We are a start-up that sells patrols of power cable tunnels. At present people walk them with a hand-held camera; we need an untethered inspection robot that carries a camera on a mast.

1. Volume: 50 a year. The first three must be with users within six months.
2. Build cost: €20,000 each at that volume.
3. The maker is a sheet-metal and machining job shop. We can pay for one mould, and two fitters do all the assembly.
4. Walkways are 700 mm wide. The robot must dodge obstacles sideways and come back without turning round.
5. Fire walls have openings 500 mm wide and 500 mm high, level with the floor. It must pass them by itself.
6. It must show cable joints on racks 0.5 to 2.2 m above the floor, half a metre or more to either side of its middle. The thermal and visible camera may weigh 0.5 kg.
7. We compare pictures between patrols, so the camera's base must stand level on ramps of up to 1 in 8 along the tunnel.
8. Floor slabs leave one wheel up to 15 mm high or low. It must still steer truly.
9. Patrol speed is at least 0.8 m/s.
10. It runs four hours on a charge, at an average draw of 100 W. It charges unattended, on a dock that we build to suit. Our chargers serve 25.6 V packs.
11. Standing in its dock bay, it may be 950 mm long and 850 mm high.
12. Two people must be able to lift it: 45 kg at most.
13. Tunnels are damp and dusty: IP54.
14. One stop button must halt it without relying on software. One person must be able to push a dead robot away.
15. It reports tunnel gases and sends its data by Wi-Fi.

**Design reasoning**

**What the tunnel asks**

I size for 45 kg, so each of four wheels carries 45 × 9.81 / 4 = 110 N. A 1 in 8 ramp asks for 45 × 9.81 × 0.124 = 55 N of thrust. The hard conflict is height: the camera must look over the lower racks, yet everything must pass under 500 mm.

**Getting down, and staying level**

| Option | At the brief's limits | Result |
|---|---|---|
| Rigid chassis, lifting mast | One actuator, but on the ramp the pan axis leans 7°, so sideways pictures roll; it needs a levelling axis and a sealed slide | Loses |
| Body on two jointed legs | Four joints give height and level; only hinges to seal | Chosen |

The legs cost more joint drives, so all four are one module. Each leg stands on a pod with two wheels, and the robot forms an arch: 410 wide, 840 long and 760 high, on a wheelbase of 470. Stretched legs add about 7 mm, and with the camera tilted up as well the top reaches about 835.

With the hips at +80° and the shoulders at about -4°, the legs spread and the skids hang 20 mm off the floor. The robot is then about 460 high and 1,230 long. A little lower, the skids carry the body. On the ramp, one leg shortens by 470 / 8 = 59 mm.

**Sideways in 700 mm**

| Option | At the brief's limits | Result |
|---|---|---|
| Skid steering | Turning sweeps a diagonal of √(840² + 410²) = 935 mm | Does not fit |
| Four steered wheels | Eight motors | Too dear |
| Mecanum wheels | Four motors, any direction | Chosen |

Each 200 mm wheel has 15 roller pairs at 45°. Each pair is split about a central lug, so nothing but rollers reaches the floor. The lug's gap is 12 × sin 45° = 8.5 mm along the tread, which lets the wheel sink only 4.2² / 200 = 0.09 mm.

Mecanum wheels steer truly only if all four carry. The rear leg therefore rocks about the body's length on a 35 mm shaft, ±3° between stops: 350 × sin 3° = 18 mm at a wheel.

**Wheel drives**

The ramp needs 55 × 0.1 / 4 = 1.4 N m a wheel, plus rolling drag. The gear motor gives 5 N m rated and 12 peak; its brake holds 5. At 95 rpm the robot does 1.0 m/s.

The axle runs in two 6002 bearings, 19 mm apart, in a housing that reaches into the wheel. With the contact at a roller's outer end, the outer bearing sees 110 × 47.5 / 19 = 275 N from the weight. The rollers' side thrust at rated torque, 50 N at 100 mm, adds 50 × 100 / 19 = 263 N. The gearhead carries little but torque. Two motors back to back, 115 mm deep each, set the pod's width of 240.

**Joints inside a sleeve**

The worst static load on a hip, with the legs spread, is estimated at 38 + 0.7 = 38.7 N m. The 0.7 comes from the carrying handles: 0.44 × 9.81 / 2 = 2.2 N on each leg, at 327 mm. The strain wave reducer is rated at 40 N m and 82 peak. The motor gives 0.75 × 100 = 75 N m before losses, and the brake holds 0.8 × 100 = 80 N m.

Reducer, motor, brake and servo board stack along the axis between two link plates. These stand 106 apart, 122 over all, inside a sleeve of 140 bore. One plate is bolted to the reducers' outputs; the other rides on idler bearings. The leg sleeves are bought bellows with a zip, so they go round the finished legs and can be changed without opening a joint.

**The neck**

Pan covers ±170° and tilt -30 to +80°. A joint at 2.2 m and half a metre aside needs about 71° up; one at 0.5 m needs 23° down, or none with the body about 200 mm lower, which keeps the near handle out of the picture. The head with its payload is estimated to load the tilt axis with 0.85 N m, against a servo rated at 2. A spring pulling 28 N at 22 mm takes 0.62 N m of that with the head level, but less when it is tilted up. Whether an unpowered head sinks gently enough to need no brake must be tested from every tilt; if not, the tilt axis needs one.

**Spending the one mould**

A robot has 120 half rollers, 6,000 a year, and they wear. They get the mould. The cost aim and the first delivery rule out tools for the rest, so body and pods are folded sheet and odd shapes are printed.

| Pieces | Material | Process and what it asks |
|---|---|---|
| Body, pods, covers, tray, handle strips | 5052 aluminium | Laser, fold, weld; bend radius equals thickness |
| Spine | 6063 aluminium | Sawn square tube |
| Link plates, feet, rocker | 6061 aluminium | Laser-cut plate, bores and edges milled |
| Pedestals, strut, yoke arms | 6061 aluminium | Milled |
| Joint housings, axle housings, pan shaft | 6061 aluminium | Turned, bearing seats in one chucking |
| Wheel axles, roller cores | 303 stainless | Turned |
| Roller axles | 303 stainless | Sawn ground bar |
| Rollers | TPU | Moulded over their cores |
| Spiders, skids, nose, camera housing | PA12 | Powder printed; bush seats reamed |
| Nose lid | ABS | Cut from sheet; radar sees through it |

Bought: motors, reducers, brakes, servos, bearings, seals, bellows, slip ring, packs, computer, camera, radar, gas detector and handles.

**Power, cables and stopping**

Each pod holds a 25.6 V, 10 Ah pack: 512 Wh together. Charging ends at 95% to leave room for braking current, so 486 Wh give 4.9 h at 100 W. Dock contacts sit under both pods.

Pod motor current stays in its pod. Two 6 mm cables climb each leg. They make one turn round each joint's motor, and this turn widens or narrows as the joint moves, so nothing pulls at a plug. Camera and tilt leads pass a slip ring.

One channel of the stop button drops the four drive relays; the other drops the rail that holds the brakes open. A capped socket takes a rescue battery that frees only the wheel brakes. On a 1 in 8 ramp the robot then pulls downhill with up to 55 N and could run into someone, so the rescue lead has a sprung button that frees the brakes only while it is held. Let go, the four brakes hold 4 × 5 / 0.1 = 200 N. The lead goes with each robot and is 2 m long, so that its holder can stay uphill.

**Building and service**

1. Weld the body, bore both pivot seats in line, coat, and press in the bushes.
2. Fit the pan unit, mast, neck sleeve and camera.
3. Mount each hip on its foot or rocker, then build the joint on its pedestal.
4. Build each pod with its shoulder, drives and tray; plug in its leads, then add the battery. Join it to the link, then lay the cables up the leg.
5. Zip on the sleeves; fit pod covers and wheels.
6. Fit handles, boards, computer, skids and body covers.

Each roller comes off with one M3 screw. The batteries lie behind the pods' outer covers.

Without handles the robot could slip from two people's hands. A bow handle therefore stands on each side of the roof, 160 mm from the middle, where the camera clears it at every pan and tilt. The handles must be proved with 90 kg, twice the brief's limit, because a lift can jerk. That is 90 × 9.81 / 4 = 221 N a screw. A 5 mm strip under the roof spreads it toward the body's end walls and bends at 221 × 23 / 72.5 = 70 MPa beside its screw holes, a little over a third of its yield strength.

**Check against the brief**

| Need | Verdict |
|---|---|
| 1 Volume, first units | Processes suit 50 a year; six months not confirmed, as the roller mould and bought reducers set the date; their delivery times must be asked for |
| 2 Cost | Not costed, to be priced before release; served by one joint module, printed parts and folded sheet |
| 3 Maker | One mould: met. Fitters' hours: not costed, to be worked out with the price |
| 4 Sideways | Sideways travel met in layout, with 700 - 410 = 290 mm of room, course-keeping to be tested; dodging on the way back not yet met, as it needs the body's radars |
| 5 Opening | Size met, 410 wide and about 460 high; passing by itself not yet met, as it needs the body's radars |
| 6 View, camera | Met in angles; 0.5 kg by estimate, to be tested |
| 7 Level on ramp | Met in travel, 59 of about 300 mm; control to be tested |
| 8 Uneven floor | Met in travel, 18 mm; steering to be tested |
| 9 Speed | Met, 1.0 m/s at rated speed |
| 10 Run time, charging | 4.9 h by calculation from new packs, which must be changed at 400 / 486 = 82% of their capacity; docking to be tested |
| 11 Standing size | Met, 840 long and 760 high; about 835 at most, with legs stretched and camera tilted up |
| 12 Mass, lifting | About 42 kg by estimate, to be weighed with the body's radars; carrying handles fitted, to be proved with 90 kg |
| 13 IP54 | To be tested |
| 14 Stop, pushing | Stop met in circuit; pushing met by the rescue lead, with up to 55 N to hold on the ramp; both to be tested |
| 15 Gas, Wi-Fi | Fitted; range in a tunnel to be tested |

Trade-offs that I accept, save where a change is named:

- The hip has only 1.3 N m between its estimated static load and its rating, and each further kilogram on the body adds 9.81 / 2 × 0.327 = 1.6 N m. Long stays in the low pose must rest on the skids, as the brakes hold the motor's side and leave the reducer loaded. The body's radars will add to that load, so this stays open: it must be worked out again with them and with weighed parts. Above 40 N m, the body must get lighter or the reducer larger.
- A pack's peak of 25.9 + 13.5 = 39.4 A lies close to its 40 A fuse. How long such peaks last must be worked out against the trip curves of the fuse and the pack's protection board; if they trip, the drives' current limits must come down.
- The radar looks forward only; in reverse the camera must look back. In the low pose the pods turn by 80 - 4 = 76°, so the radar looks up. Radars on the body must watch both ways in every pose, so that nobody is struck; where they see past the pods has to be worked out.
- On the floor, hip plus shoulder must stay above -20°, because the dock contacts touch at -25°.

The model that follows does not yet have the body's radars, and they hold up its release for building.

design.py (build123d, millimetres) builds the pieces and their assembly, and ends with product, the parts list, where each made piece names the folder of its shop programs. Its other words: bodies: what moves as one, the first standing still; joins: how the copies of a body hold; joints: a tree, each at 0 in the pose drawn; stops: copies that meet at the end of a range; couples: gears, screws, belts and cables; rolls: how it runs on the floor; springs: their two ends; cables: drawn only; order: each copy with the way it comes from, and how far; show: about six seconds of the product at work; along: threaded on before the wire is fixed; slings: cloth or cord fast to two bodies; yearly: how many are made in a year; spec: the ratings, loads, sizes and flows of such a product; drives: what moves each axis; tools: tool points with their payload. Part 1 of 4:

FILE: design.py
"""Cable tunnel inspection robot: two mecanum wheel pods, two sleeved legs that lift the body, and a pan-tilt camera neck."""

import math
from collections import defaultdict
from itertools import pairwise

from build123d import *


# ---------------------------------------------------------------- stance
WHEEL_R, TRACK, WHEELBASE = 100, 350, 470
LEAN = 11  # of each pod toward the middle, degrees

# ---------------------------------------------------------------- standards
PITCH = {3: 0.5, 4: 0.7, 5: 0.8, 6: 1}
CLEAR = {2.2: 2.5, 2.9: 3.2, 3: 3.4, 4: 4.5, 5: 5.5, 6: 6.6}
PILOT = {2.2: 1.7, 2.9: 2.3}  # for thread-forming screws in PA12
SINK = {3: 6.8, 5: 11.3}  # countersinks for ISO 10642
CLINCH = {3: (4.2, 6.3, 1.5), 4: (5.4, 7.9, 2), 5: (6.4, 8.7, 2), 6: (8.7, 11, 4)}  # hole, body, height
B6002, B6804, B6805, B688 = (15, 32, 9), (20, 32, 7), (25, 37, 7), (8, 16, 5)  # bore, outside, width
EDGE = 0.5  # lead-in chamfer
SLIP, GRIP = 0.02, 0.02  # taken off a shaft for a sliding fit; taken off a bearing's seat for a press fit
COVER_T = 3
GASKET_T, GASKET_GAP, GASKET_W, GASKET_PAD = 4, 2.6, 5, 14  # a cover seats on its shell's edge, which leaves the foam this gap
FRAME_T, FRAME_LIP, FRAME_GUSSET = 5, 10, 5
CORNER_IN = 10  # cover screws from the edges
BUSHES, BUSH_PLAY = {14: 8, 16: 8, 22: 18}, 0.6  # cable bushes: hole, length
SEALING_RING = (4.2, 7.9, 1)  # DIN 7603 A 4 x 8: bore, outside, thickness
EAR_T = 2  # mounting ears of the bought electrics

# ---------------------------------------------------------------- wheel: z along the axle, outward
ROLLERS, ROLLER_R, ROLLER_FROM, ROLLER_TO, ROLLER_SKEW = 15, 11.5, 6, 33, 45
ROLLER_CIRCLE = WHEEL_R - ROLLER_R
PIN_D, PIN_REACH, PIN_TAP, ROLLER_FLOAT = 6, 29, 8, 0.3  # the float is that of each side
ROLLER_BUSH = (PIN_D, 8, 8, 12)  # ISO 3547 bush: bore, outside, length, flange
CORE_D, CORE_WAIST, CORE_FLANGE, CORE_FLOOR, CORE_PROUD = 11, 8, 1.5, 2, 0.5
CORE_END, SCREW_RECESS = PIN_REACH + CORE_FLOOR, 7
LUG_T, LUG_EYE, LUG_ROOT, BOSS_D, BOSS_REACH = 10, 18, 24, 13, 9
THRUST_AT = BOSS_REACH + (ROLLER_BUSH[1] - PIN_D) / 2 + ROLLER_FLOAT
SPIDER_D, SPIDER_W, SPIDER_WALL, SPIDER_WEB, SPIDER_CORE, SPIDER_RIBS = 150, 40, 6, 5, 68, 6
DISC_D, DISC_T = 146, 2
HUB_D, HUB_T, HUB_PILOT, HUB_PCD, HUB_SCREWS = 66, 7, 26, 54, 6
HUB_L = HUB_T + SPIDER_WEB + DISC_T
KEY_W, KEY_L, KEY_SEAT, KEY_WAY = 5, 12, 3, 2.3  # DIN 6885 key on a 15 mm shaft

# ---------------------------------------------------------------- wheel drive: z outward from the pod's side
GEARHEAD_D, GEARMOTOR_L, GEARHEAD_PCD, GEARHEAD_SHAFT, GEARHEAD_SHAFT_L, GEARHEAD_KEY = 60, 112, 52, 12, 24, 4
CARRIER_PILOT, CARRIER_PILOT_L, CARRIER_D, CARRIER_T, CARRIER_PCD, CARRIER_TUBE = 62, 3, 90, 6, 76, 44
BEARING_AT, SPACER_D, SPACER_L, SPACER_PLAY = 25, 20, 10, 0.4
BORE_RELIEF, RACE_SHOULDER, CLIP_PLAY = 0.08, 28, 0.1
SEAL_D, SEAL_W = 35, 7  # shaft seal 20 x 35 x 7
CLIP_D, CLIP_T, CLIP_GROOVE = 33.7, 1.2, 1.3  # DIN 472 circlip for a 32 mm bore
OUTER_BEARING_AT = BEARING_AT + B6002[2] + SPACER_L
HUB_AT = OUTER_BEARING_AT + B6002[2] + SPACER_L
SEAL_AT = HUB_AT - 1 - SEAL_W
SOCKET_D, SOCKET_FROM, SOCKET_SLOT, AXLE_END, AXLE_TAP = 22, 2, 18, HUB_AT + HUB_L - 0.5, 16
MOTOR_PLUGS, MOTOR_SOCKET = (-92, -106), 28  # power and signal
WASHER = (6.4, 25, 3)  # spans the hub's bore and takes the end screw's preload

# ---------------------------------------------------------------- pod: origin on the axle, -y outward, z up the leg
POD_W, POD_IN, POD_OUT, POD_UP, POD_DOWN, POD_T = 240, 62, 146, 125, 55, 2.5
POD_H, POD_MID = POD_UP + POD_DOWN, (POD_UP - POD_DOWN) / 2
POD_END = COVER_T - POD_OUT
MOUTH = POD_END + GASKET_GAP
LEG_Y = (POD_IN - POD_OUT) / 2
POD_FLOOR = POD_T - POD_DOWN
CONTACTS, CONTACT_D, CONTACT_IN = [(-68, -126), (-28, -126)], 12, 11
BATTERY, BATTERY_Y, BATTERY_FEED, BATTERY_CHARGE = (170, 76, 120), -74, (70, -21), (-60, -23)
TRAY_W, TRAY_T, TRAY_LIP, SHELF_Z, SHELF_END = 208, 2, 14, 50, 58
CLAMP_W, CLAMP_Y, CLAMP_SCREWS = 40, -64, (196, 20)
TRAY_SCREW_Y, DRAIN_AT = -100, (0, 44)
WHEEL_BOARD, WHEEL_BOARD_UP, WHEEL_BOARD_TURN = (68, 10), 12, {-1: 60, 1: -35}
SHELF_WINDOW, SHELF_WINDOW_Y, HAND_WINDOW, HAND_WINDOW_Z, WINDOW_R = (70, 36), -7, (130, 64), 8, 8  # ways for a hand to the motors' sockets
JUNCTION, JUNCTION_Y, JUNCTION_SCREWS, JUNCTION_SCREWS_Y, SOCKET_H = (64, 60), 28, (56, 36), 7, 5

# ---------------------------------------------------------------- nose: z forward from the pod's cover, y up
NOSE_W, NOSE_H, NOSE_D, NOSE_STEP, NOSE_STEP_AT, NOSE_UP, LID_T = 226, 108, 65, 3, 24, 2, 3
NOSE_WALL, NOSE_SCREWS, LID_SCREWS, NOSE_CABLE = 2.5, (170, 64), (210, 92), (-84, 5)
LEAD_D, RADAR_LEAD, LAMP_LEAD = 4, 3, -3  # the nose's two cables and their places in its seal
RADAR, RADAR_UP, RADAR_SCREWS = (70, 60, 16), 38, 82
LAMP, LAMP_AT, LAMP_SCREWS = (120, 14, 30), 43, 96

# ---------------------------------------------------------------- body: origin in the middle of its underside
BODY_W, BODY_L, BODY_H, BODY_Z, BODY_T = 380, 256, 220, 366, 2
HOOD_END = BODY_W / 2 - COVER_T
PORT_Z = 78  # where the leg sleeves meet the body
SPINE, SPINE_WALL, BULKHEAD, BULKHEAD_T = 60, 5, 132, 6
SPINE_L = BODY_L - 2 * BODY_T - 2 * BULKHEAD_T
SPINE_SCREWS = (140, 36)
PANEL, PANEL_T, PANEL_DROP = (166, 104), 2, 12
POWER_BOARD, POWER_SCREWS, POWER_UP = (160, 96), (150, 86), 12
COMPUTER, COMPUTER_EARS = (124, 90, 46), 154
DETECTOR, DETECTOR_AT, DETECTOR_SCREWS, VENT_PITCH = (40, 56, 36), (154, 0), 70, 9
ANTENNA_X, ANTENNA_Z, ANTENNA_L, ANTENNA_D, ANTENNA_OUT, ANTENNA_SPLAY, SMA_HOLE = 16, 171, 66, 10, 16, 46, 6.5
ANTENNA_KNUCKLE = 15
SMA, JACK_IN = 6.35, 14  # the jacks' 1/4-36 thread
BUTTON_D, BUTTON_HOLE, BUTTON_DEEP, SWITCH_TRAVEL, SWITCH_AT = 16, 16.2, 34, 2, (10, 186)
STOP_AT, RELEASE_AT, RELEASE_DEEP = (110, 176), (150, 130), 16  # on the rear face
SKID_X, SKID_W, SKID_L, SKID_DEEP, SKID_HEEL, SKID_HORN, SKID_WALL = 118, 34, 300, 44, 16, 30, 3
CHEEK_T, CHEEK_PITCH, CHEEK_IN, SKID_SCREW_Y, SKID_GRIP = 2, 60, 12, 90, 10
HANDLE_X, HANDLE_PITCH, HANDLE_BAR, HANDLE_ROOM, HANDLE_TAP = 160, 180, 14, 40, 12  # outside the sweep of the tilted camera
HANDLE_STRIP = (24, 226, 5)  # passes the body's mouth

# ---------------------------------------------------------------- leg joint: z along the axis from the reducer's seat
REDUCER_OD, REDUCER_FLANGE, REDUCER_BODY, REDUCER_DEPTH, REDUCER_PCD, REDUCER_SCREWS = 95, 8, 74, 25.5, 84, 12
OUTPUT_Z, OUTPUT_D, OUTPUT_PCD, OUTPUT_SCREWS, OUTPUT_DEEP = 19, 62, 46, 8, 6
IDLER_SINK, IDLER_PLAY, PLATE_ROUND = 3, 0.04, 2
INPUT_Z, INPUT_D, INPUT_PCD, INPUT_SHAFT, INPUT_BORE, INPUT_SCREWS = -31.5, 34, 27.5, 26, 21, 6
REDUCER_RATIO, REDUCER_CLOCK = 100, 15
STATOR_D, STATOR_BORE, STACK, STACK_AT, WINDING, ROTOR_BORE, ROTOR_L, AIR_GAP = 70, 51, 10, -42, 5, 40, 14, 0.6
ROTOR_AT = STACK_AT + (STACK - ROTOR_L) / 2
ROTOR_COLLAR, ROTOR_SEAT, STUB_D, STUB_FLATS, STUB_END, STUB_BORE = 44, -37.5, 14, 12, -63, 9
PEDESTAL_T, PEDESTAL_W, PEDESTAL_SCREWS, PEDESTAL_DOWELS, DOWEL_D, DOWEL_L, DOWEL_DEEP = 20, 96, 80, 40, 4, 12, 7
PEDESTAL_TAP = 14
DIAMOND_L, DIAMOND_LAND, DIAMOND_W, DIAMOND_SHANK = 5, 1, 2.8, DOWEL_D + GRIP  # the second pin of each pair: its relieved end and its pressed shank
DIAMOND_COLLAR, COLLAR_WELL = (6, 1), (6.5, 1.3)  # diameter and height of its collar, and of the counterbore that keeps it captive
DIAMOND_SEAT = DIAMOND_L + DIAMOND_COLLAR[1]
LINK_DOWEL_OUT = DIAMOND_SEAT - COLLAR_WELL[1]
CAN_FLANGE, CAN_FLANGE_END, CAN_D, CAN_END, CAN_PCD, CAN_SCREWS = 92, -32, 82, -83, 76, 4
WEB_FROM, WEB_TO, WEB_HOLE = -51, -55, 18
PLUG_NOTCH, LEAD_NOTCH, LATCH_R = (18, 10), (14, 25), 24  # width and depth in the housing's wall; the cover is cut back to LATCH_R over the two latched plugs
BRAKE_D, BRAKE_L, BRAKE_EAR, STANDOFF_L = 56, 14, 2.5, 15
BOARD_D, BOARD_T, BOARD_PCD, LEAD_R, LEAD_HOLE = 68, 1.6, 58, 31, 5.5
PLUG_ANGLES = (65, 115, 0)  # phases, Hall sensors and brake, on the board's outer face; each socket looks out through a notch
LEAD_ANGLES = [180 - angle for angle in PLUG_ANGLES]
BOARD_AT = WEB_TO - BRAKE_EAR - STANDOFF_L
LID_PLATE, LID_PILOT, LID_SHOULDER = 2, 1.5, 2
IDLER_AT = CAN_END - LID_PLATE - LID_SHOULDER
ROD_D, ROD_SPIGOT, MAGNET_D, MAGNET_L = 8, 6, 6, 3
ROD_END = BOARD_AT + 3
AXIS_UP, HIP_DROP = 60, 17  # a joint's axis over its foot; the hip's lies in the middle of the sleeve's elbow
FOOT_D, FOOT_T, FOOT_WELL, FOOT_SINK, FOOT_SCREWS, FOOT_WINDOW, TRUNK_HOLE, DROP_HOLE = 140, 10, 11, 6.2, (92, 76), (34, 54), 22, 14
FORK = (OUTPUT_Z - IDLER_AT) / 2  # half the room between the link's plates
SEAT_X = FORK - OUTPUT_Z
DROP_X = SEAT_X + BOARD_AT - BOARD_T - 3.5
PLATE_T, PLATE_R, PLATE_WAIST, PLATE_SINK, PLATE_RECESS = 8, 30, 36, 3.4, (28, 2)
STRUT_HOLE, STRUT_TAP = 22, 11
STRUT_T, STRUT_SCREWS, RING_T, RING_WALL, RING_SPOKES, RING_GRIP = 16, 20, 14, 5.5, 68, 6

# ---------------------------------------------------------------- a leg's two cables: from a clamp on each pedestal, once round its motor, to a saddle on the link
TRUNK_D, WHEEL_LEAD, PHASE_LEAD, PACK_LEAD = 6, 7, 5.5, 5
JAW_W, JAW_T, JAW_BACK, JAW_WALL, JAW_BITE, JAW_SCREWS, JAW_TAP, JAW_DOWN = 14, 5, 9, 1.5, 0.4, 10, 8, 28
TRUNK_AT, SADDLE_AT = (-3, PEDESTAL_W / 2 + JAW_T), (-18, 51)
SADDLE_T, SADDLE_PLAY = 3, 0.6
LOOP_BEND, LOOP_R = 7.5 * TRUNK_D, 45.5
SHOULDER_SLACK, HIP_SLACK = 12, 4  # by which a turn stands further off the motor on the inside of the arch

# ---------------------------------------------------------------- rocker: the rear leg pivots about the body's length, so that all four wheels carry
PIVOT_D, PIVOT_PCD, PIVOT_SCREWS, PIVOT_TAP, PIVOT_SEAT, PIVOT_FLOAT, PIVOT_SWING = 35, 24, 6, 13, 1, 0.2, 3
PIVOT_BUSH, PIVOT_SHIM, PIVOT_CAP = (PIVOT_D, 39, 7, 47), (PIVOT_D + 0.1, 45, 2), (46, 3)
PIVOT_HOLE, HEAD_HOLE = 48, 17  # in the walls, for a bush's flange and for the heads of the pedestal's screws
PIVOT_L = BODY_L + PIVOT_SHIM[2] + PIVOT_SEAT + PIVOT_FLOAT
ROCKER_HUB, ROCKER_RIM, ROCKER_CORNER, ROCKER_ROOM = 48, 2, 4, 130

# ---------------------------------------------------------------- sleeves
CUFF, SLEEVE_WALL, RIB_H, LOWER_RIBS, ELBOW_RIBS, TIE_W, TIE_T = 5, 0.5, 10.5, 8, 10, 4.8, 1.3
GROOVE_D, FOOT_GROOVE, RING_GROOVE = 136, 7.8, 10  # each cuff is tied into a groove behind a bead
ELBOW_LEAD = 12  # one straight pleat before the bend
RIB = ((0, 0), (0.16, 0.68), (0.38, 1), (0.62, 1), (0.84, 0.68))  # share of the pitch, share of the height
SIN, COS = math.sin(math.radians(LEAN)), math.cos(math.radians(LEAN))
LEG_RUN = (BODY_Z + PORT_Z - WHEEL_R + LEG_Y * SIN) / COS  # along the leg, from the axle to the port's height
ELBOW_RUN = WHEELBASE / 2 - LEG_Y * COS - LEG_RUN * SIN - BODY_L / 2 - CUFF
ELBOW_R = ELBOW_RUN / math.tan(math.radians(90 - LEAN) / 2)
BEND_AT = LEG_RUN - ELBOW_RUN - POD_UP
LOWER_L = BEND_AT - ELBOW_LEAD
RING_AT = LOWER_L - CUFF / 2
NECK = [(0, 2.5, 0, 62), (0, 7.5, 0, 62), (3, 26, 0, 62), (6, 46, 4, 61), (4, 66, 18, 60), (-4, 85, 33, 59), (-16, 100, 48, 57),
        (-31, 110, 63, 55), (-49, 115, 77, 52), (-68, 116, 90, 46), (-73, 116, 90, 46)]  # y, z, turn and radius at each trough
NECK_RIBS = (*[RIB_H] * 5, 9, 7, 8)
NECK_BEAD, NECK_GROOVE = 2, 8.5  # at both of its ends

# ---------------------------------------------------------------- neck: origin in the middle of the body's top
SERVO_NEAR, SERVO_FAR, SERVO_W, SERVO_T, HORN_D, HORN_T, HORN_BOSS, HORN_PCD = 13.5, 45, 33.5, 44, 26, 3, 8, 18
SERVO_SCREWS = [(x, y) for x in (-9, 40) for y in (-12, 12)]
MODULE, GEAR_TEETH, PINION_TEETH, GEAR_W, BACKLASH = 1, 46, 44, 9, 0.08  # 340 degrees of pan stay within one turn of the servo's encoder
GEAR_CENTRES = MODULE * (GEAR_TEETH + PINION_TEETH) / 2
BLOCK_W, BLOCK_T, BLOCK_SCREWS, TONGUE_T, PAN_SPACER, PAN_HOLE = 56, 25, 42, 5, 7, 33
UPSTAND_D, UPSTAND_H, UPSTAND_PILOT, UPSTAND_SINK, PAN_SEAL_D = 88, 8.5, 2, 3, 40  # shaft seal 28 x 40 x 7
UPSTAND_ROOM = 0.4  # over the upper bearing, so that the flange always seats on the roof
PAN_STOP_R, STOP_PIN, STOP_PIN_IN = 38, (6, 10), 4.5  # the two pins meet at 171 degrees each way
PAN_BEARINGS = (-BODY_T - UPSTAND_PILOT - B6805[2], -BODY_T - UPSTAND_PILOT - 2 * B6805[2] - PAN_SPACER)
GEAR_AT = -BODY_T - TONGUE_T - SERVO_T - HORN_T - GEAR_W
GEAR_HUB, SET_SCREW_UP, PINION_SINK = 38, 18, 1
PAN_BORE, PAN_SHOULDER, PAN_FLANGE, PAN_PCD, PAN_FLAT = 16, 28, 46, 36, 1
TABLE_FROM, FLANGE_AT, TABLE_WEB, TABLE_TOP, TABLE_SKIRT, TABLE_SINK = 1, UPSTAND_H + 1, 15, 20, 3, 2.5
SLIP_RING_L, SLIP_FLANGE, SLIP_STUB, SLIP_TANG = 34, (24, 2), (10, 12), (9, 18)  # diameter and length of flange and stub; the stub ends in a flat tang
STAY_W, STAY_T, STAY_Y, STAY_FOOT, STAY_SCREWS = 28, 2, -18, 29, 10
TILT_Y, TILT_Z = -14, 98
POST_X, POST_T, POST_FOOT, POST_SCREWS, POST_HEAD, POST_TAP, POST_SINK = -23, 10, (-32, 32), 48, (36, 15), 12.5, 4
ARM_X, ARM_T, ARM_R, ARM_END, IDLER_COLLAR = 34, 6, 14, 42, 10.5
TAIL_R, SPRING_ARM, SPRING_SPAN, ANCHOR, ANCHOR_NECK = 7, 22, 68, (4, 16), 2.8
SPRING_D, SPRING_WIRE, SPRING_COILS, SPRING_FREE, SPRING_TENSION = 9, 1.1, 30, 49, 5  # wound with initial tension, in N; it carries most of the head with its payload
SPRING_L = SPRING_SPAN + ANCHOR_NECK + SPRING_WIRE  # round both anchors' necks; free and fitted lengths run to the middle of the hooks' wire
TILT_STOP, BUFFER_ARM, BUFFER, BUFFER_PIN_L = -32, 20, (6, 12, 10), 28
STOP_SEAT, BUFFER_SEAT = STOP_PIN[0] - GRIP, BUFFER[0] - GRIP  # undersize dowel reamer: only the fit holds these pins

# ---------------------------------------------------------------- head: z forward from the neck sleeve's end, y up
COLLAR_T, COLLAR_BORE, FACE_D, FACE_T, FACE_SCREWS = 10, 50, 100, 4, (74, 30)
CAMERA_W, CAMERA_H, CAMERA_L, CAMERA_UP = 64, 58, 73, 6
BEZEL_T, BEZEL_RIM, BEZEL_SCREWS, PANE = 2, 4, (57, 51), (57, 51, 2)
PANE_CORNER, IMAGER, IMAGER_SCREWS = 8, (44, 42, 46), 34

# ---------------------------------------------------------------- stop button, from its data sheet
EMERGENCY_STOP_D = 16  # threaded body in the hole
EMERGENCY_STOP_COLLAR = 20  # collar diameter
EMERGENCY_STOP_COLLAR_H = 5  # collar height
EMERGENCY_STOP_HEAD = 30  # mushroom head diameter
EMERGENCY_STOP_HEAD_H = 14  # head height
EMERGENCY_STOP_RISE = 27  # head's top above the panel, without a key
EMERGENCY_STOP_TRAVEL = 4  # travel to the latch
EMERGENCY_STOP_KEY_D = 0  # lock barrel in the head, 0 for twist release
EMERGENCY_STOP_PANEL = 2  # panel thickness that it is drawn for
EMERGENCY_STOP_MAX_PANEL = 3.5  # thickest panel
EMERGENCY_STOP_NUT = 20  # fixing ring diameter
EMERGENCY_STOP_NUT_H = 4  # fixing ring height
EMERGENCY_STOP_DEEP = 28  # depth behind the panel's front, without solder tabs
EMERGENCY_STOP_BLOCK_W = 8.8  # width of one contact block
EMERGENCY_STOP_BLOCK_L = 17.8  # length of the contact blocks
EMERGENCY_STOP_BLOCKS = 2  # contact blocks side by side
EMERGENCY_STOP_SCREW = 0  # head of a terminal screw, turned from behind (0: solder tabs)
EMERGENCY_STOP_TERM_W = 2.8  # solder tab's width (0: screw terminals)
EMERGENCY_STOP_TERM_T = 0.5  # solder tab's thickness
EMERGENCY_STOP_TERM_L = 6  # solder tab's length

# ---------------------------------------------------------------- plugs, in their boards' coordinates
BUS_PLUG, BUS_PEGS = (0, -31, BOARD_T + 3.5), [(-2.35, -28), (2.35, -28)]  # Micro-Fit 3.0, 43045-0800
SOCKET_R, SOCKET_UP, PHASE_PEG = 32, BOARD_T + 2, 29.4  # Micro-Fit 3.0, 43045-0600
HALF_X = 40  # the front leg's half of the power board; the rear leg's is the same, at -HALF_X
FEED_PLUG, LEG_PLUG, HIP_PLUG = (-32, -10), (20, -5), (32, -27)  # in each half
RELEASE_PLUG, STOP_PLUG, SERVO_PLUG, COMPUTER_PLUG, SWITCH_PLUG = (-60, 41), (-32, 41), (-14, 41), (14, 41), (30, 41)
PACK_PLUG, RISER_PLUG, TRUNK_PLUG, PACK_POLES = (20, -24.6), (13.8, 3), (3, 18.4), 7.2  # on the junction board; the pack's is an XT60
SHOULDER_PLUG, WHEEL_PLUG, RADAR_PLUG, LAMP_PLUG = (-12.6, 3.6), (26.4, 12.8), (-14, 25.8), (-2, 25.8)  # the other wheel's is mirrored
PLUG_H, FEED_PEG, FEED_PEG_D = 9, (3.5, -4.8), 1.8  # Mega-Fit, 76829-0102
BEND = 3.3  # least radius of a cable, in diameters

SUB = Mode.SUBTRACT
UP, DOWN = (Align.CENTER, Align.CENTER, Align.MIN), (Align.CENTER, Align.CENTER, Align.MAX)


# ================================================================ features
def bolt_circle(pcd, count, start=0):
    return [at_angle(pcd / 2, start + 360 * k / count) for k in range(count)]


def at_angle(radius, degrees):
    return radius * math.cos(math.radians(degrees)), radius * math.sin(math.radians(degrees))


def corners(width, height, x=0, y=0):
    return [(x + i * width / 2, y + j * height / 2) for i in (-1, 1) for j in (-1, 1)]


def drum(d, z0, z1, mode=Mode.ADD):
    with Locations((0, 0, (z0 + z1) / 2)):
        Cylinder(d / 2, abs(z1 - z0), mode=mode)


def slab(width, height, z0, z1, mode=Mode.ADD):
    with Locations((0, 0, (z0 + z1) / 2)):
        Box(width, height, abs(z1 - z0), mode=mode)


def holes(face, spots, d, depth):
    """Holes that go down from a face."""
    with Locations(face), Locations(*spots):
        Cylinder(d / 2, depth, align=DOWN, mode=SUB)


def tapped(face, spots, size, depth):
    """Blind threads, drilled three pitches deeper."""
    holes(face, spots, size, depth)
    holes(face, spots, size - PITCH[size], depth + 3 * PITCH[size])


def countersunk(face, spots, size, depth):
    with Locations(face), Locations(*spots):
        CounterSinkHole(CLEAR[size] / 2, SINK[size] / 2, depth, 90)


def top(z):
    return Plane.XY.offset(z)


def under(z):
    """The face at z that looks down; x is kept and y turned over."""
    return Plane((0, 0, z), (1, 0, 0), (0, 0, -1))


def turned(*rows):
    """Half section of a turned piece through rows of (diameter, z), or (diameter, z, chamfer)."""
    points, outline = [Vector(row[0] / 2, row[1]) for row in rows], []
    for k, (row, point) in enumerate(zip(rows, points)):
        neighbours = points[k - 1], points[(k + 1) % len(rows)]
        outline += [point + (n - point).normalized() * row[2] for n in neighbours] if len(row) > 2 else [point]
    with BuildSketch(Plane.XZ) as section:
        Polygon(*outline, align=None)
    return section.sketch


def folded(plane, path, t):
    """Section of a sheet whose middle follows the path, with square bends of inner radius t."""
    points = [Vector(p) for p in path]
    ways = [(b - a).normalized() for a, b in pairwise(points)]
    left = [Vector(-way.Y, way.X) * t / 2 for way in ways]
    shifts = [left[0], *(a + b for a, b in pairwise(left)), left[-1]]
    with BuildSketch(plane) as section:
        Polygon(*(p - s for p, s in zip(points, shifts)), *reversed([p + s for p, s in zip(points, shifts)]), align=None)
        for point, (a, b) in zip(points[1:], pairwise(ways)):
            for side, radius in ((1, t), (-1, 2 * t)):
                fillet(section.vertices().sort_by_distance(point + (b - a) * side * t / 2)[0], radius)
    return section.sketch


def tangent(point, centre, radius, side):
    """Where a line from the point touches a circle; side 1 is to the left as seen from the point."""
    dx, dy = point[0] - centre[0], point[1] - centre[1]
    x, y = at_angle(radius, math.degrees(math.atan2(dy, dx) - side * math.acos(radius / math.hypot(dx, dy))))
    return centre[0] + x, centre[1] + y


def gear_outline(teeth):
    """Involute teeth of 20 degrees, the first on +x."""
    pitch = MODULE * teeth / 2
    base, root, tip = pitch * math.cos(math.radians(20)), pitch - 1.25 * MODULE, pitch + MODULE
    involute = lambda r: math.tan(a := math.acos(min(base / r, 1))) - a
    half = lambda r: math.degrees((math.pi * MODULE / 2 - BACKLASH) / (2 * pitch) + involute(pitch) - involute(r))
    with BuildSketch() as gap:
        with BuildLine():
            fall, rise = ([at_angle(r, start + side * half(r)) for r in (root, pitch, tip + 0.1)] for start, side in ((0, 1), (360 / teeth, -1)))
            ThreePointArc(*fall)
            Line(fall[-1], rise[-1])
            ThreePointArc(*rise)
            Line(rise[0], fall[0])
        make_face()
    with BuildSketch() as outline:
        Circle(tip)
        with PolarLocations(0, teeth):
            add(gap.sketch, mode=SUB)
    return outline.sketch


# ================================================================ frames
BODY = Pos(0, 0, BODY_Z)
TOP = BODY * Pos(0, 0, BODY_H)
POD = Pos(0, -WHEELBASE / 2, WHEEL_R) * Rot(-LEAN, 0, 0)  # the front one; the rear one is turned half round
DECK = Pos(0, LEG_Y, POD_UP)  # in the pod
PORT = Pos(0, -BODY_L / 2, PORT_Z) * Rot(90, 0, 0)  # in the body
LINK = DECK * Plane((0, 0, AXIS_UP), (0, 1, 0), (1, 0, 0)).location  # in the pod: z along the shoulder's axis, y up the leg
HIP = tuple(((POD * LINK).inverse() * BODY * PORT * Pos(0, -HIP_DROP, AXIS_UP)).position)[:2]  # in the link
STRUT_AT = RING_AT - AXIS_UP
HEAD = Pos(0, NECK[-1][0], NECK[-1][1]) * Rot(90, 0, 0)  # on the body's top

FOOT_BOLTS = corners(*FOOT_SCREWS)
PEDESTAL_X = SEAT_X - PEDESTAL_T / 2
BOARD_HOLES = bolt_circle(BOARD_PCD, 3, 90)
POD_CORNERS = corners(POD_W - 2 * CORNER_IN, POD_H - 2 * CORNER_IN)
BODY_CORNERS = corners(BODY_L - 2 * CORNER_IN, BODY_H - 2 * CORNER_IN)
CLAMP_BOLTS = corners(*CLAMP_SCREWS, y=CLAMP_Y)
SKID_BOLTS = corners(2 * SKID_X, 2 * SKID_SCREW_Y)
FACE_BOLTS = corners(*FACE_SCREWS)  # these four go on into the yoke's arms
CHIN_BOLTS = [(side * FACE_SCREWS[1] / 2, -FACE_SCREWS[0] / 2) for side in (-1, 1)]


def pair(pitch, x=0, y=0):
    return [(x - pitch / 2, y), (x + pitch / 2, y)]


def across(pitch, x=0, y=0):
    return [(x, y - pitch / 2), (x, y + pitch / 2)]


TRAY_BOLTS = pair(CLAMP_SCREWS[0], y=TRAY_SCREW_Y)
POWER_BOLTS = corners(*POWER_SCREWS) + across(POWER_SCREWS[1])
BLOCK_BOLTS = corners(BLOCK_SCREWS, BLOCK_SCREWS)
HANDLE_BOLTS = corners(2 * HANDLE_X, HANDLE_PITCH)
PEDESTAL_BOLTS, PEDESTAL_PINS = across(PEDESTAL_SCREWS, PEDESTAL_X), across(PEDESTAL_DOWELS, PEDESTAL_X)
PIVOT_BOLTS, CAP_BOLTS = bolt_circle(PIVOT_PCD, PIVOT_SCREWS), across(PIVOT_PCD)
STAY_BOLTS = across(STAY_SCREWS)  # under the roof's hole and the stay's own slot
JUNCTION_BOLTS, JAW_BOLTS = corners(*JUNCTION_SCREWS, y=JUNCTION_SCREWS_Y), pair(JAW_SCREWS, PEDESTAL_X)


def roller_place(k, hand):
    """z is the roller's axis; one pair stands on the floor."""
    return Rot(0, 0, 360 * k / ROLLERS) * Pos(ROLLER_CIRCLE, 0, 0) * Rot(hand * ROLLER_SKEW, 0, 0)


def wheel_board_place(side):
    """In the pod: parts up, and turned so that each plug has room to be drawn."""
    return Pos(side * WHEEL_BOARD[0], WHEEL_BOARD[1], SHELF_Z + WHEEL_BOARD_UP) * Rot(0, 0, WHEEL_BOARD_TURN[side])


SHELF_POSTS = [tuple((wheel_board_place(side) * Pos(*spot)).position)[:2] for side in (-1, 1) for spot in BOARD_HOLES] + [(x, JUNCTION_Y + y) for x, y in JUNCTION_BOLTS]


def foot_holes(face, trunk_side, drop_y, depth, play=0):
    """What a wall needs under a leg's foot. It holds nuts and cable bushes, or lets screws and bushes pass with play."""
    holes(face, FOOT_BOLTS, CLEAR[6] if play else CLINCH[6][0], depth)
    holes(face, [(TRUNK_AT[0], trunk_side * TRUNK_AT[1])], TRUNK_HOLE + play, depth)
    holes(face, [(DROP_X, drop_y)], DROP_HOLE + play, depth)


# ================================================================ wheel
def spider(hand):
    half = SPIDER_W / 2
    with BuildPart() as lug:
        with BuildSketch():
            Circle(LUG_EYE / 2)
            root = SPIDER_D / 2 - SPIDER_WALL + 0.5 - ROLLER_CIRCLE
            Polygon((root, -LUG_ROOT / 2), tangent((root, -LUG_ROOT / 2), (0, 0), LUG_EYE / 2, -1),
                    tangent((root, LUG_ROOT / 2), (0, 0), LUG_EYE / 2, 1), (root, LUG_ROOT / 2), align=None)
        extrude(amount=LUG_T / 2, both=True)
        drum(BOSS_D, -BOSS_REACH, BOSS_REACH)
        with Locations(top(BOSS_REACH), under(-BOSS_REACH)):
            CounterSinkHole(ROLLER_BUSH[1] / 2, ROLLER_BUSH[1] / 2 + EDGE, BOSS_REACH, 90)
    with BuildPart() as wheel:
        rim, core, web = SPIDER_D - 2 * SPIDER_WALL, SPIDER_CORE + 2 * SPIDER_WALL, half - SPIDER_WEB
        revolve(turned((HUB_PILOT + 0.3, half), (SPIDER_D, half, 1), (SPIDER_D, -half, 1), (rim, -half), (rim, web + 2), (core, web + 2),
                       (core, -half), (SPIDER_CORE, -half, 1), (SPIDER_CORE, web), (HUB_PILOT + 0.3, web, EDGE)), Axis.Z)
        with PolarLocations((rim + core) / 4, SPIDER_RIBS):
            slab((rim - core) / 2 + 2, 2.5, -half, half)
        with Locations(*(roller_place(k, hand) for k in range(ROLLERS))):
            add(lug.part)
        holes(top(half), bolt_circle(HUB_PCD, HUB_SCREWS), CLEAR[5], SPIDER_WEB)
    return wheel.part


def make_left_spider():
    return spider(1)


def make_right_spider():
    return spider(-1)


def make_roller():
    """Half of a barrel whose flank, set at 45 degrees, lies on the wheel's circle."""
    flank = [(ROLLER_R - z * z / (2 * (WHEEL_R + ROLLER_CIRCLE)), z) for z in (ROLLER_FROM, ROLLER_TO / 2, ROLLER_TO)]
    recess, floor, well = BOSS_D / 2 + 0.7, THRUST_AT + CORE_PROUD, SCREW_RECESS / 2
    with BuildPart() as roller:
        with BuildSketch(Plane.XZ) as section:
            with BuildLine():
                ThreePointArc(*flank)
                Polyline(flank[-1], (well + 0.1, ROLLER_TO), (well, CORE_END), (well, floor), (recess, floor), (recess + 0.2, ROLLER_FROM), flank[0])
            make_face()
            fillet(section.vertices().sort_by_distance(flank[-1])[0], 2)
        revolve(axis=Axis.Z)
        add(make_roller_core(), mode=SUB)
    return roller.part


def make_roller_core():  # the roller is moulded between its two flanges, of which the inner takes the thrust; its floor is screwed to the axle's end
    bore, waist = PIN_D + SLIP, THRUST_AT + CORE_FLANGE
    with BuildPart() as core:
        revolve(turned((bore, THRUST_AT), (CORE_D, THRUST_AT, 0.3), (CORE_D, waist), (CORE_WAIST, waist), (CORE_WAIST, PIN_REACH), (CORE_D, PIN_REACH),
                       (CORE_D, CORE_END), (CLEAR[3], CORE_END), (CLEAR[3], PIN_REACH), (bore, PIN_REACH)), Axis.Z)
    return core.part


def make_roller_axle():  # turns with its two rollers in the lug's bushes; its length sets their float
    with BuildPart() as axle:
        revolve(turned((0, -PIN_REACH), (PIN_D, -PIN_REACH, EDGE), (PIN_D, PIN_REACH, EDGE), (0, PIN_REACH)), Axis.Z)
        for end in (top(PIN_REACH), under(-PIN_REACH)):
            tapped(end, [(0, 0)], 3, PIN_TAP)
    return axle.part


def make_wheel_disc():
    with BuildPart() as disc:
        drum(DISC_D, 0, DISC_T)
        Hole((HUB_PILOT + 0.4) / 2)
        holes(top(DISC_T), bolt_circle(HUB_PCD, HUB_SCREWS), CLEAR[5], DISC_T)
    return disc.part


def make_wheel_hub():
    bore = B6002[0]
    with BuildPart() as hub:
        revolve(turned((bore, 0, EDGE), (HUB_D, 0, EDGE), (HUB_D, HUB_T, EDGE), (HUB_PILOT, HUB_T), (HUB_PILOT, HUB_L, EDGE), (bore, HUB_L, EDGE)), Axis.Z)
        with Locations(((bore / 2 + KEY_WAY) / 2, 0)):
            slab(bore / 2 + KEY_WAY, KEY_W, 0, HUB_L, SUB)
        holes(top(HUB_T), bolt_circle(HUB_PCD, HUB_SCREWS), 5, HUB_T)
    return hub.part


# ================================================================ wheel drive
KEY_AT = HUB_AT + HUB_L / 2 - 1


def make_wheel_axle():
    journal, floor = B6002[0] - SLIP / 2, GEARHEAD_SHAFT_L - CARRIER_PILOT_L + 0.5
    with BuildPart() as axle:
        revolve(turned((0, floor), (GEARHEAD_SHAFT, floor), (GEARHEAD_SHAFT, SOCKET_FROM, EDGE), (SOCKET_D, SOCKET_FROM, EDGE), (SOCKET_D, BEARING_AT, 1),
                       (journal, BEARING_AT), (journal, AXLE_END, EDGE), (0, AXLE_END)), Axis.Z)
        with BuildSketch(Plane.YZ.offset(GEARHEAD_SHAFT / 2 - 1)), Locations((0, SOCKET_FROM)):
            SlotOverall(2 * SOCKET_SLOT, GEARHEAD_KEY, rotation=90)  # takes the gearhead's key
        with BuildSketch(Plane.YZ.offset(B6002[0] / 2 - KEY_SEAT)), Locations((0, KEY_AT)):
            SlotOverall(KEY_L, KEY_W, rotation=90)
        extrude(amount=SOCKET_D, mode=SUB)
        tapped(top(AXLE_END), [(0, 0)], 6, AXLE_TAP)
    return axle.part


def make_bearing_spacer():
    with BuildPart() as spacer:
        revolve(turned((B6002[0] + 0.1, 0, 0.3), (SPACER_D, 0, EDGE), (SPACER_D, SPACER_L, EDGE), (B6002[0] + 0.1, SPACER_L, 0.3)), Axis.Z)
    return spacer.part


def make_outer_spacer():  # stops the near bearing's outer ring, and keeps the inner spacer on the axis until the axle comes
    outside, guide = B6002[1] - 0.1, SPACER_D + SPACER_PLAY
    with BuildPart() as spacer:
        revolve(turned((RACE_SHOULDER, 0), (outside, 0, 0.3), (outside, SPACER_L, 0.3), (RACE_SHOULDER, SPACER_L), (RACE_SHOULDER, SPACER_L - 1),
                       (guide, SPACER_L - 1, EDGE), (guide, 1, EDGE), (RACE_SHOULDER, 1)), Axis.Z)
    return spacer.part


def make_axle_housing():  # its bore narrows in steps: free up to the circlip, a sliding seat for the near bearing, a press for the far one alone
    back, stop, end, groove = -CARRIER_PILOT_L, OUTER_BEARING_AT + B6002[2], SEAL_AT + SEAL_W, BEARING_AT - CLIP_PLAY
    free, near, far = B6002[1] + BORE_RELIEF, B6002[1] + SLIP / 2, B6002[1] - GRIP
    with BuildPart() as housing:
        revolve(turned((free, back, EDGE), (CARRIER_PILOT, back, EDGE), (CARRIER_PILOT, 0), (CARRIER_D, 0, EDGE), (CARRIER_D, CARRIER_T, EDGE),
                       (CARRIER_TUBE, CARRIER_T), (CARRIER_TUBE, end, EDGE), (SEAL_D, end, EDGE), (SEAL_D, SEAL_AT), (RACE_SHOULDER, SEAL_AT),
                       (RACE_SHOULDER, stop), (far, stop), (far, OUTER_BEARING_AT), (near, OUTER_BEARING_AT - 1), (near, groove), (free, groove)), Axis.Z)
        drum(CLIP_D, groove - CLIP_GROOVE, groove, SUB)
        holes(top(CARRIER_T), bolt_circle(CARRIER_PCD, 4, 45), CLEAR[5], CARRIER_T)
        holes(top(CARRIER_T), bolt_circle(GEARHEAD_PCD, 4), CLEAR[4], CARRIER_T + CARRIER_PILOT_L)
    return housing.part


# ================================================================ pod
def arch(width, foot, crown, t):
    """Middle of a sheet folded to a U, from its outer sizes."""
    side = (width - t) / 2
    return [(-side, foot), (-side, crown - t / 2), (side, crown - t / 2), (side, foot)]


POD_SHELL_FOLD = Plane.XZ.offset(-POD_IN), arch(POD_W, -POD_DOWN, POD_UP, POD_T), POD_T
POD_FLOOR_FOLD = Plane.YZ, [(POD_END, POD_FLOOR - POD_T / 2), (POD_IN - POD_T / 2, POD_FLOOR - POD_T / 2), (POD_IN - POD_T / 2, POD_UP - POD_T)], POD_T
TRAY_FRONT, TRAY_BACK = (BATTERY_Y + side * (BATTERY[1] + TRAY_T + 1) / 2 for side in (-1, 1))
TRAY_FOLD = Plane.YZ, [(TRAY_FRONT, POD_FLOOR + TRAY_LIP), (TRAY_FRONT, POD_FLOOR + TRAY_T / 2), (TRAY_BACK, POD_FLOOR + TRAY_T / 2),
                       (TRAY_BACK, SHELF_Z - TRAY_T / 2), (SHELF_END, SHELF_Z - TRAY_T / 2)], TRAY_T
CLAMP_FOLD = Plane.XZ, [(-TRAY_W / 2, TRAY_T / 2), *arch(BATTERY[0] + 2 * TRAY_T + 1, TRAY_T / 2, BATTERY[2] + GASKET_GAP + TRAY_T, TRAY_T), (TRAY_W / 2, TRAY_T / 2)], TRAY_T


def make_pod_shell():
    with BuildPart() as shell:
        extrude(folded(*POD_SHELL_FOLD), POD_IN - POD_END, dir=(0, -1, 0))
        fillet(shell.edges().filter_by(Axis.X).group_by(Axis.Z)[0].group_by(Axis.Y)[-1], 2 * POD_T)
        foot_holes(DECK, -1, 0, POD_T)
        holes(Plane.YZ.offset(POD_W / 2), [(0, 0)], CARRIER_PILOT + 0.4, POD_W)
        holes(Plane.YZ.offset(POD_W / 2), bolt_circle(CARRIER_PCD, 4, 45), CLINCH[5][0], POD_W)
    return shell.part


def make_pod_floor():
    with BuildPart() as pan:
        extrude(folded(*POD_FLOOR_FOLD), POD_W / 2 - POD_T, both=True)
        fillet(pan.edges().filter_by(Axis.Y).group_by(Axis.Z)[-1], POD_T)
        holes(top(POD_FLOOR), CLAMP_BOLTS + TRAY_BOLTS, CLEAR[4], POD_T)
        holes(top(POD_FLOOR), [*CONTACTS, DRAIN_AT], CONTACT_D + 0.3, POD_T)
    return pan.part


def mouth_ring(width, height, wall, t, lip, gusset, screws, hole):
    """A frame or gasket that fills a shell's mouth."""
    with BuildPart() as ring:
        with BuildSketch():
            RectangleRounded(width - 2 * wall, height - 2 * wall, wall)
        extrude(amount=t)
        with BuildSketch() as opening:
            Rectangle(width - 2 * wall - 2 * lip, height - 2 * wall - 2 * lip)
            chamfer(opening.vertices(), gusset)
        extrude(amount=t, mode=SUB)
        holes(top(t), screws, hole, t)
    return ring.part


def make_pod_frame():
    return mouth_ring(POD_W, POD_H, POD_T, FRAME_T, FRAME_LIP, FRAME_GUSSET, POD_CORNERS, 4)


def make_pod_gasket():
    return mouth_ring(POD_W, POD_H, POD_T, GASKET_T, GASKET_W, GASKET_PAD, POD_CORNERS, CLEAR[4])


def cover(width, height, radius, screws, *cutouts):
    with BuildPart() as plate:
        with BuildSketch():
            RectangleRounded(width, height, radius)
        extrude(amount=COVER_T)
        for spots, d in ((screws, CLEAR[4]), *cutouts):
            holes(top(COVER_T), spots, d, COVER_T)
    return plate.part


def make_rear_cover():
    return cover(POD_W, POD_H, POD_T, POD_CORNERS)


def make_front_cover():
    return cover(POD_W, POD_H, POD_T, POD_CORNERS, (corners(*NOSE_SCREWS, y=NOSE_UP), CLINCH[4][0]), ([(NOSE_CABLE[0], NOSE_CABLE[1] + NOSE_UP)], DROP_HOLE))


def make_tray():  # carries the battery and, over the motors, three boards
    with BuildPart() as tray:
        extrude(folded(*TRAY_FOLD), TRAY_W / 2, both=True)
        holes(top(POD_FLOOR + TRAY_T), CLAMP_BOLTS, CLEAR[4], TRAY_T)
        holes(top(SHELF_Z), SHELF_POSTS, CLINCH[3][0], TRAY_T)
        holes(top(POD_FLOOR + TRAY_T), TRAY_BOLTS, CLINCH[4][0], TRAY_T)
        for face, at, size in ((top(SHELF_Z - TRAY_T / 2), SHELF_WINDOW_Y, SHELF_WINDOW), (Plane.XZ.offset(-TRAY_BACK), HAND_WINDOW_Z, HAND_WINDOW)):
            with BuildSketch(face), Locations((0, at)):
                RectangleRounded(*size, WINDOW_R)
            extrude(amount=TRAY_T, both=True, mode=SUB)
    return tray.part


def make_junction_board():  # switches and fuses the pack's current to the pod's drives and up the leg
    with BuildPart() as board:
        slab(*JUNCTION, 0, BOARD_T)
        holes(top(BOARD_T), JUNCTION_BOLTS, 3.2, BOARD_T)
        holes(Pos(*RISER_PLUG, BOARD_T) * Rot(0, 0, -90), [FEED_PEG], FEED_PEG_D, BOARD_T)
    return board.part


def make_battery_clamp():
    with BuildPart() as clamp:
        extrude(folded(*CLAMP_FOLD), CLAMP_W / 2, both=True)
        holes(top(TRAY_T), corners(*CLAMP_SCREWS), CLINCH[4][0], TRAY_T)
    return clamp.part


def make_battery_pad():
    with BuildPart() as pad:
        slab(BATTERY[0] - 10, CLAMP_W, 0, GASKET_T)
    return pad.part


LAMP_SEAT = Plane((0, -NOSE_H / 2, LAMP_AT), (1, 0, 0), (0, -1, 0))


def make_nose():
    width, height = NOSE_W - 2 * NOSE_STEP, NOSE_H - 2 * NOSE_STEP
    with BuildPart() as nose:
        slab(NOSE_W, NOSE_H, 0, NOSE_STEP_AT)
        slab(width, height, NOSE_STEP_AT, NOSE_D)
        fillet(nose.edges().filter_by(Axis.Z), 2)
        slab(NOSE_W - 2 * NOSE_WALL, NOSE_H - 2 * NOSE_WALL, NOSE_WALL, NOSE_STEP_AT - NOSE_WALL, SUB)
        slab(width - 2 * NOSE_WALL, height - 2 * NOSE_WALL, NOSE_WALL, NOSE_D, SUB)
        with Locations(*corners(*LID_SCREWS)):
            slab(8, 8, NOSE_STEP_AT - NOSE_WALL, NOSE_D)
        with Locations(*pair(RADAR_SCREWS)):
            drum(9, NOSE_WALL, RADAR_UP)
        with Locations(LAMP_SEAT):
            slab(LAMP[0], LAMP[2], -NOSE_STEP - NOSE_WALL, 0)
            with Locations(*pair(LAMP_SCREWS)):
                drum(9, -14, 0)
        holes(LAMP_SEAT, pair(LAMP_SCREWS), PILOT[2.9], 12)
        holes(LAMP_SEAT, [(-LAMP[0] / 4, 0)], 6, NOSE_STEP + NOSE_WALL)
        holes(LAMP_SEAT, pair(LAMP[0], y=NOSE_WALL + 2 - LAMP_AT), 3, NOSE_WALL)  # drains
        holes(top(NOSE_D), corners(*LID_SCREWS), PILOT[2.9], 10)
        holes(top(RADAR_UP), pair(RADAR_SCREWS), PILOT[2.9], 10)
        holes(top(NOSE_WALL), corners(*NOSE_SCREWS), CLEAR[4], NOSE_WALL)
        holes(top(NOSE_WALL), [NOSE_CABLE], DROP_HOLE + BUSH_PLAY, NOSE_WALL)
    return nose.part


def make_nose_lid():  # plastic, so that the radar sees through it
    with BuildPart() as lid:
        with BuildSketch():
            RectangleRounded(NOSE_W, NOSE_H, 2)
        extrude(amount=LID_T)
        holes(top(LID_T), corners(*LID_SCREWS), CLEAR[2.9], LID_T)
    return lid.part


# ================================================================ leg joint
def cuff_disc():
    """Takes a sleeve's cuff behind its bead; it is screwed on from outside, into nuts behind the wall."""
    with BuildPart() as disc:
        revolve(turned((0, 0), (GROOVE_D, 0, EDGE), (GROOVE_D, FOOT_GROOVE), (FOOT_D, FOOT_GROOVE), (FOOT_D, FOOT_T, 1), (0, FOOT_T)), Axis.Z)
        with Locations(top(FOOT_T)), Locations(*FOOT_BOLTS):
            CounterBoreHole(CLEAR[6] / 2, FOOT_WELL / 2, FOOT_SINK, FOOT_T)
    return disc.part

def make_leg_foot():
    with BuildPart() as foot:
        add(cuff_disc())
        with BuildSketch(), Locations((-FOOT_WINDOW[0] / 2, 0)):
            SlotCenterToCenter(*FOOT_WINDOW)
        extrude(amount=FOOT_T, mode=SUB)
        fillet(foot.edges(Select.LAST).group_by(Axis.Z)[-1], PLATE_ROUND)  # the cables' turn may lie here
        holes(top(FOOT_T), across(2 * TRUNK_AT[1], TRUNK_AT[0]), TRUNK_HOLE + BUSH_PLAY, FOOT_T)
        holes(top(FOOT_T), PEDESTAL_BOLTS, CLEAR[6], FOOT_T)
        holes(under(0), PEDESTAL_BOLTS, FOOT_WELL, FOOT_SINK)
        holes(top(FOOT_T), PEDESTAL_PINS, DOWEL_D, FOOT_T)
        holes(top(FOOT_T), PEDESTAL_PINS[1:], *COLLAR_WELL)
    return foot.part


ROCKER_TIP = (SEAT_X + ROCKER_RIM, PEDESTAL_W / 2 + ROCKER_RIM)
ROCKER_STOP = (Vector(ROCKER_TIP) - (ROCKER_CORNER, ROCKER_CORNER)).rotate(Axis.Z, -PIVOT_SWING).X + ROCKER_CORNER


def make_rocker_ring():  # the rocker's corners stop on the straight side of its window
    with BuildPart() as ring:
        add(cuff_disc())
        with BuildSketch() as window:
            Circle(ROCKER_ROOM / 2)
            Rectangle(2 * ROCKER_STOP, 2 * ROCKER_ROOM, mode=Mode.INTERSECT)
            with Locations((-FOOT_WINDOW[0] / 2, 0)):
                SlotCenterToCenter(*FOOT_WINDOW)
            fillet(window.vertices().filter_by(lambda corner: abs(corner.Y) > 1), ROCKER_CORNER)
        extrude(amount=FOOT_T, mode=SUB)
    return ring.part


def make_rocker():  # carries the rear hip's pedestal on the pivot shaft
    back, (x, y), heel, hub = PIVOT_SHIM[2], ROCKER_TIP, SEAT_X - PEDESTAL_T, ROCKER_HUB / 2
    with BuildPart() as rocker:
        with BuildSketch(top(back)) as outline:
            with BuildLine():
                Polyline(a := tangent((heel, -y), (0, 0), hub, 1), (heel, -y), (x, -y), (x, y), (heel, y), b := tangent((heel, y), (0, 0), hub, -1))
                ThreePointArc(b, (-hub, 0), a)
            make_face()
            fillet(outline.vertices().filter_by_position(Axis.X, 0, 2 * x), ROCKER_CORNER)
        extrude(amount=FOOT_T - back)
        fillet(rocker.edges().group_by(Axis.Z)[-1], PLATE_ROUND)  # the cables' turn may lie here
        drum(PIVOT_D + 0.1, back, back + PIVOT_SEAT, SUB)
        countersunk(top(FOOT_T), PIVOT_BOLTS, 5, FOOT_T)
        holes(top(FOOT_T), PEDESTAL_BOLTS, CLEAR[6], FOOT_T)
        holes(top(FOOT_T), PEDESTAL_PINS, DOWEL_D, FOOT_T)
        holes(top(FOOT_T), PEDESTAL_PINS[1:], *COLLAR_WELL)
    return rocker.part


def make_pivot_shaft():  # runs through the spine, in a bush in each bulkhead
    with BuildPart() as shaft:
        revolve(turned((0, -PIVOT_L), (PIVOT_D, -PIVOT_L, 1), (PIVOT_D, 0, 0.3), (0, 0)), Axis.Z)
        tapped(top(0), PIVOT_BOLTS, 5, PIVOT_TAP)
        tapped(under(-PIVOT_L), CAP_BOLTS, 5, PIVOT_TAP)
    return shaft.part


def make_pivot_cap():
    with BuildPart() as cap:
        drum(PIVOT_CAP[0], 0, PIVOT_CAP[1])
        holes(top(PIVOT_CAP[1]), CAP_BOLTS, CLEAR[5], PIVOT_CAP[1])
    return cap.part


def pedestal_base(drop):
    return Plane((drop, FOOT_T - AXIS_UP, -PEDESTAL_T / 2), (1, 0, 0), (0, -1, 0))


def flank_slope(drop):
    """Of a pedestal's flank on the outside of the arch, from the upright."""
    x, y = tangent((drop + PEDESTAL_W / 2, FOOT_T - AXIS_UP), (0, 0), PEDESTAL_W / 2, -1)
    return math.degrees(math.atan2(y, x))


def pedestal_flank(drop, side):
    """The cable clamp's seat on that flank; x is the foot's."""
    at, out = (v.rotate(Axis.Z, flank_slope(drop)) for v in (Vector(PEDESTAL_W / 2, -JAW_DOWN), Vector(1, 0)))
    return Plane((side * at.X, at.Y, -SEAT_X), (0, 0, 1), (side * out.X, out.Y, 0))


def pedestal(drop, side):
    """Stands on the foot and takes the reducer's 74 mm pilot."""
    r, base = PEDESTAL_W / 2, FOOT_T - AXIS_UP
    left, right = (drop - r, base), (drop + r, base)
    with BuildPart() as stand:
        with BuildSketch():
            with BuildLine():
                Polyline(a := tangent(left, (0, 0), r, 1), left, right, b := tangent(right, (0, 0), r, -1))
                ThreePointArc(b, (0, r), a)
            make_face()
        extrude(amount=-PEDESTAL_T)
        with Locations(top(0)):
            CounterSinkHole(REDUCER_BODY / 2, REDUCER_BODY / 2 + EDGE, PEDESTAL_T, 90)
        holes(top(0), bolt_circle(REDUCER_PCD, REDUCER_SCREWS, REDUCER_CLOCK), CLEAR[3], PEDESTAL_T)
        tapped(pedestal_base(drop), pair(PEDESTAL_SCREWS), 6, PEDESTAL_TAP)
        tapped(pedestal_flank(drop, side), JAW_BOLTS, 4, JAW_TAP)
        holes(pedestal_base(drop), pair(PEDESTAL_DOWELS), DOWEL_D, DOWEL_DEEP)
        with Locations(pedestal_base(drop).offset(-DOWEL_DEEP)), Locations(*pair(PEDESTAL_DOWELS)):
            Cone(0, DOWEL_D / 2, 0.3 * DOWEL_D, align=DOWN, mode=SUB)  # the drill's point
    return stand.part


def make_shoulder_pedestal():
    return pedestal(0, -1)


def make_hip_pedestal():
    return pedestal(HIP_DROP, 1)


def make_cable_clamp():  # one of two like halves, whose ribs bite into both jackets
    tip, heel = TRUNK_AT[0] - TRUNK_D - JAW_WALL, SEAT_X - PEDESTAL_T - 0.5
    with BuildPart() as half:
        with BuildSketch(Plane.XZ) as outline:
            Polygon((SEAT_X, 0), (tip, 0), (tip, -JAW_BACK), (heel, -JAW_BACK), (heel, -JAW_T), (SEAT_X, -JAW_T), align=None)
            fillet(outline.vertices().sort_by_distance((tip, -JAW_BACK))[0], JAW_T)
            with Locations((TRUNK_AT[0], 0)):
                SlotCenterToCenter(TRUNK_D, TRUNK_D, mode=SUB)
        extrude(amount=JAW_W / 2, both=True)
        mouths = half.edges().filter_by(Plane.XZ).filter_by(lambda edge: abs(edge.center().X - TRUNK_AT[0]) < TRUNK_D and edge.center().Z > -JAW_T)
        fillet(mouths, 1)
        with Locations((TRUNK_AT[0], 0, JAW_BITE - TRUNK_D / 2 - 2)):
            Cylinder(2, 2 * TRUNK_D, rotation=(0, 90, 0))
        holes(top(0), JAW_BOLTS, CLEAR[4], JAW_T)
    return half.part


NOTCHES = [(-90, PLUG_NOTCH), *((angle, LEAD_NOTCH) for angle in LEAD_ANGLES)]
LATCH_NOTCHES = NOTCHES[:2]


def make_motor_housing():
    face, step, glued = -PEDESTAL_T, -REDUCER_DEPTH - 0.5, STATOR_D + 0.05
    with BuildPart() as housing:
        revolve(turned((REDUCER_BODY, face, EDGE), (CAN_FLANGE, face, EDGE), (CAN_FLANGE, CAN_FLANGE_END, EDGE), (CAN_D, CAN_FLANGE_END), (CAN_D, CAN_END, EDGE),
                       (STATOR_D, CAN_END, EDGE), (STATOR_D, WEB_TO), (WEB_HOLE, WEB_TO), (WEB_HOLE, WEB_FROM), (STATOR_D - 2, WEB_FROM),
                       (STATOR_D - 2, STACK_AT), (glued, STACK_AT), (glued, step, EDGE), (REDUCER_BODY, step)), Axis.Z)
        tapped(top(face), bolt_circle(REDUCER_PCD, REDUCER_SCREWS, REDUCER_CLOCK), 3, 8)
        tapped(under(CAN_END), bolt_circle(CAN_PCD, CAN_SCREWS, 45), 3, 7)
        holes(top(WEB_FROM), BOARD_HOLES, 3, WEB_FROM - WEB_TO)
        holes(top(WEB_FROM), [at_angle(LEAD_R, angle) for angle in LEAD_ANGLES], LEAD_HOLE, WEB_FROM - WEB_TO)
        for angle, (width, depth) in NOTCHES:
            with PolarLocations(CAN_D / 2, 1, angle):
                slab(2 * (CAN_D - STATOR_D), width, CAN_END, CAN_END + depth, SUB)
    return housing.part


def make_rotor_hub():
    mouth, collar, seat = -REDUCER_DEPTH - 1.5, ROTOR_AT + ROTOR_L, ROTOR_BORE - 0.04
    with BuildPart() as hub:
        revolve(turned((INPUT_D, mouth, EDGE), (ROTOR_COLLAR, mouth, EDGE), (ROTOR_COLLAR, collar), (seat, collar), (seat, ROTOR_AT, EDGE), (STUB_D, ROTOR_AT),
                       (STUB_D, STUB_END, EDGE), (STUB_BORE, STUB_END), (STUB_BORE, INPUT_Z, EDGE), (INPUT_D, INPUT_Z)), Axis.Z)
        holes(top(INPUT_Z), bolt_circle(INPUT_PCD, INPUT_SCREWS), CLEAR[3], INPUT_Z - ROTOR_SEAT)
        holes(under(ROTOR_AT), bolt_circle(INPUT_PCD, INPUT_SCREWS), 6, ROTOR_SEAT - ROTOR_AT)
        with Locations(*across(STUB_FLATS + 4)):
            slab(STUB_D, 4, STUB_END, WEB_TO, SUB)  # flats that drive the brake's disc
    return hub.part
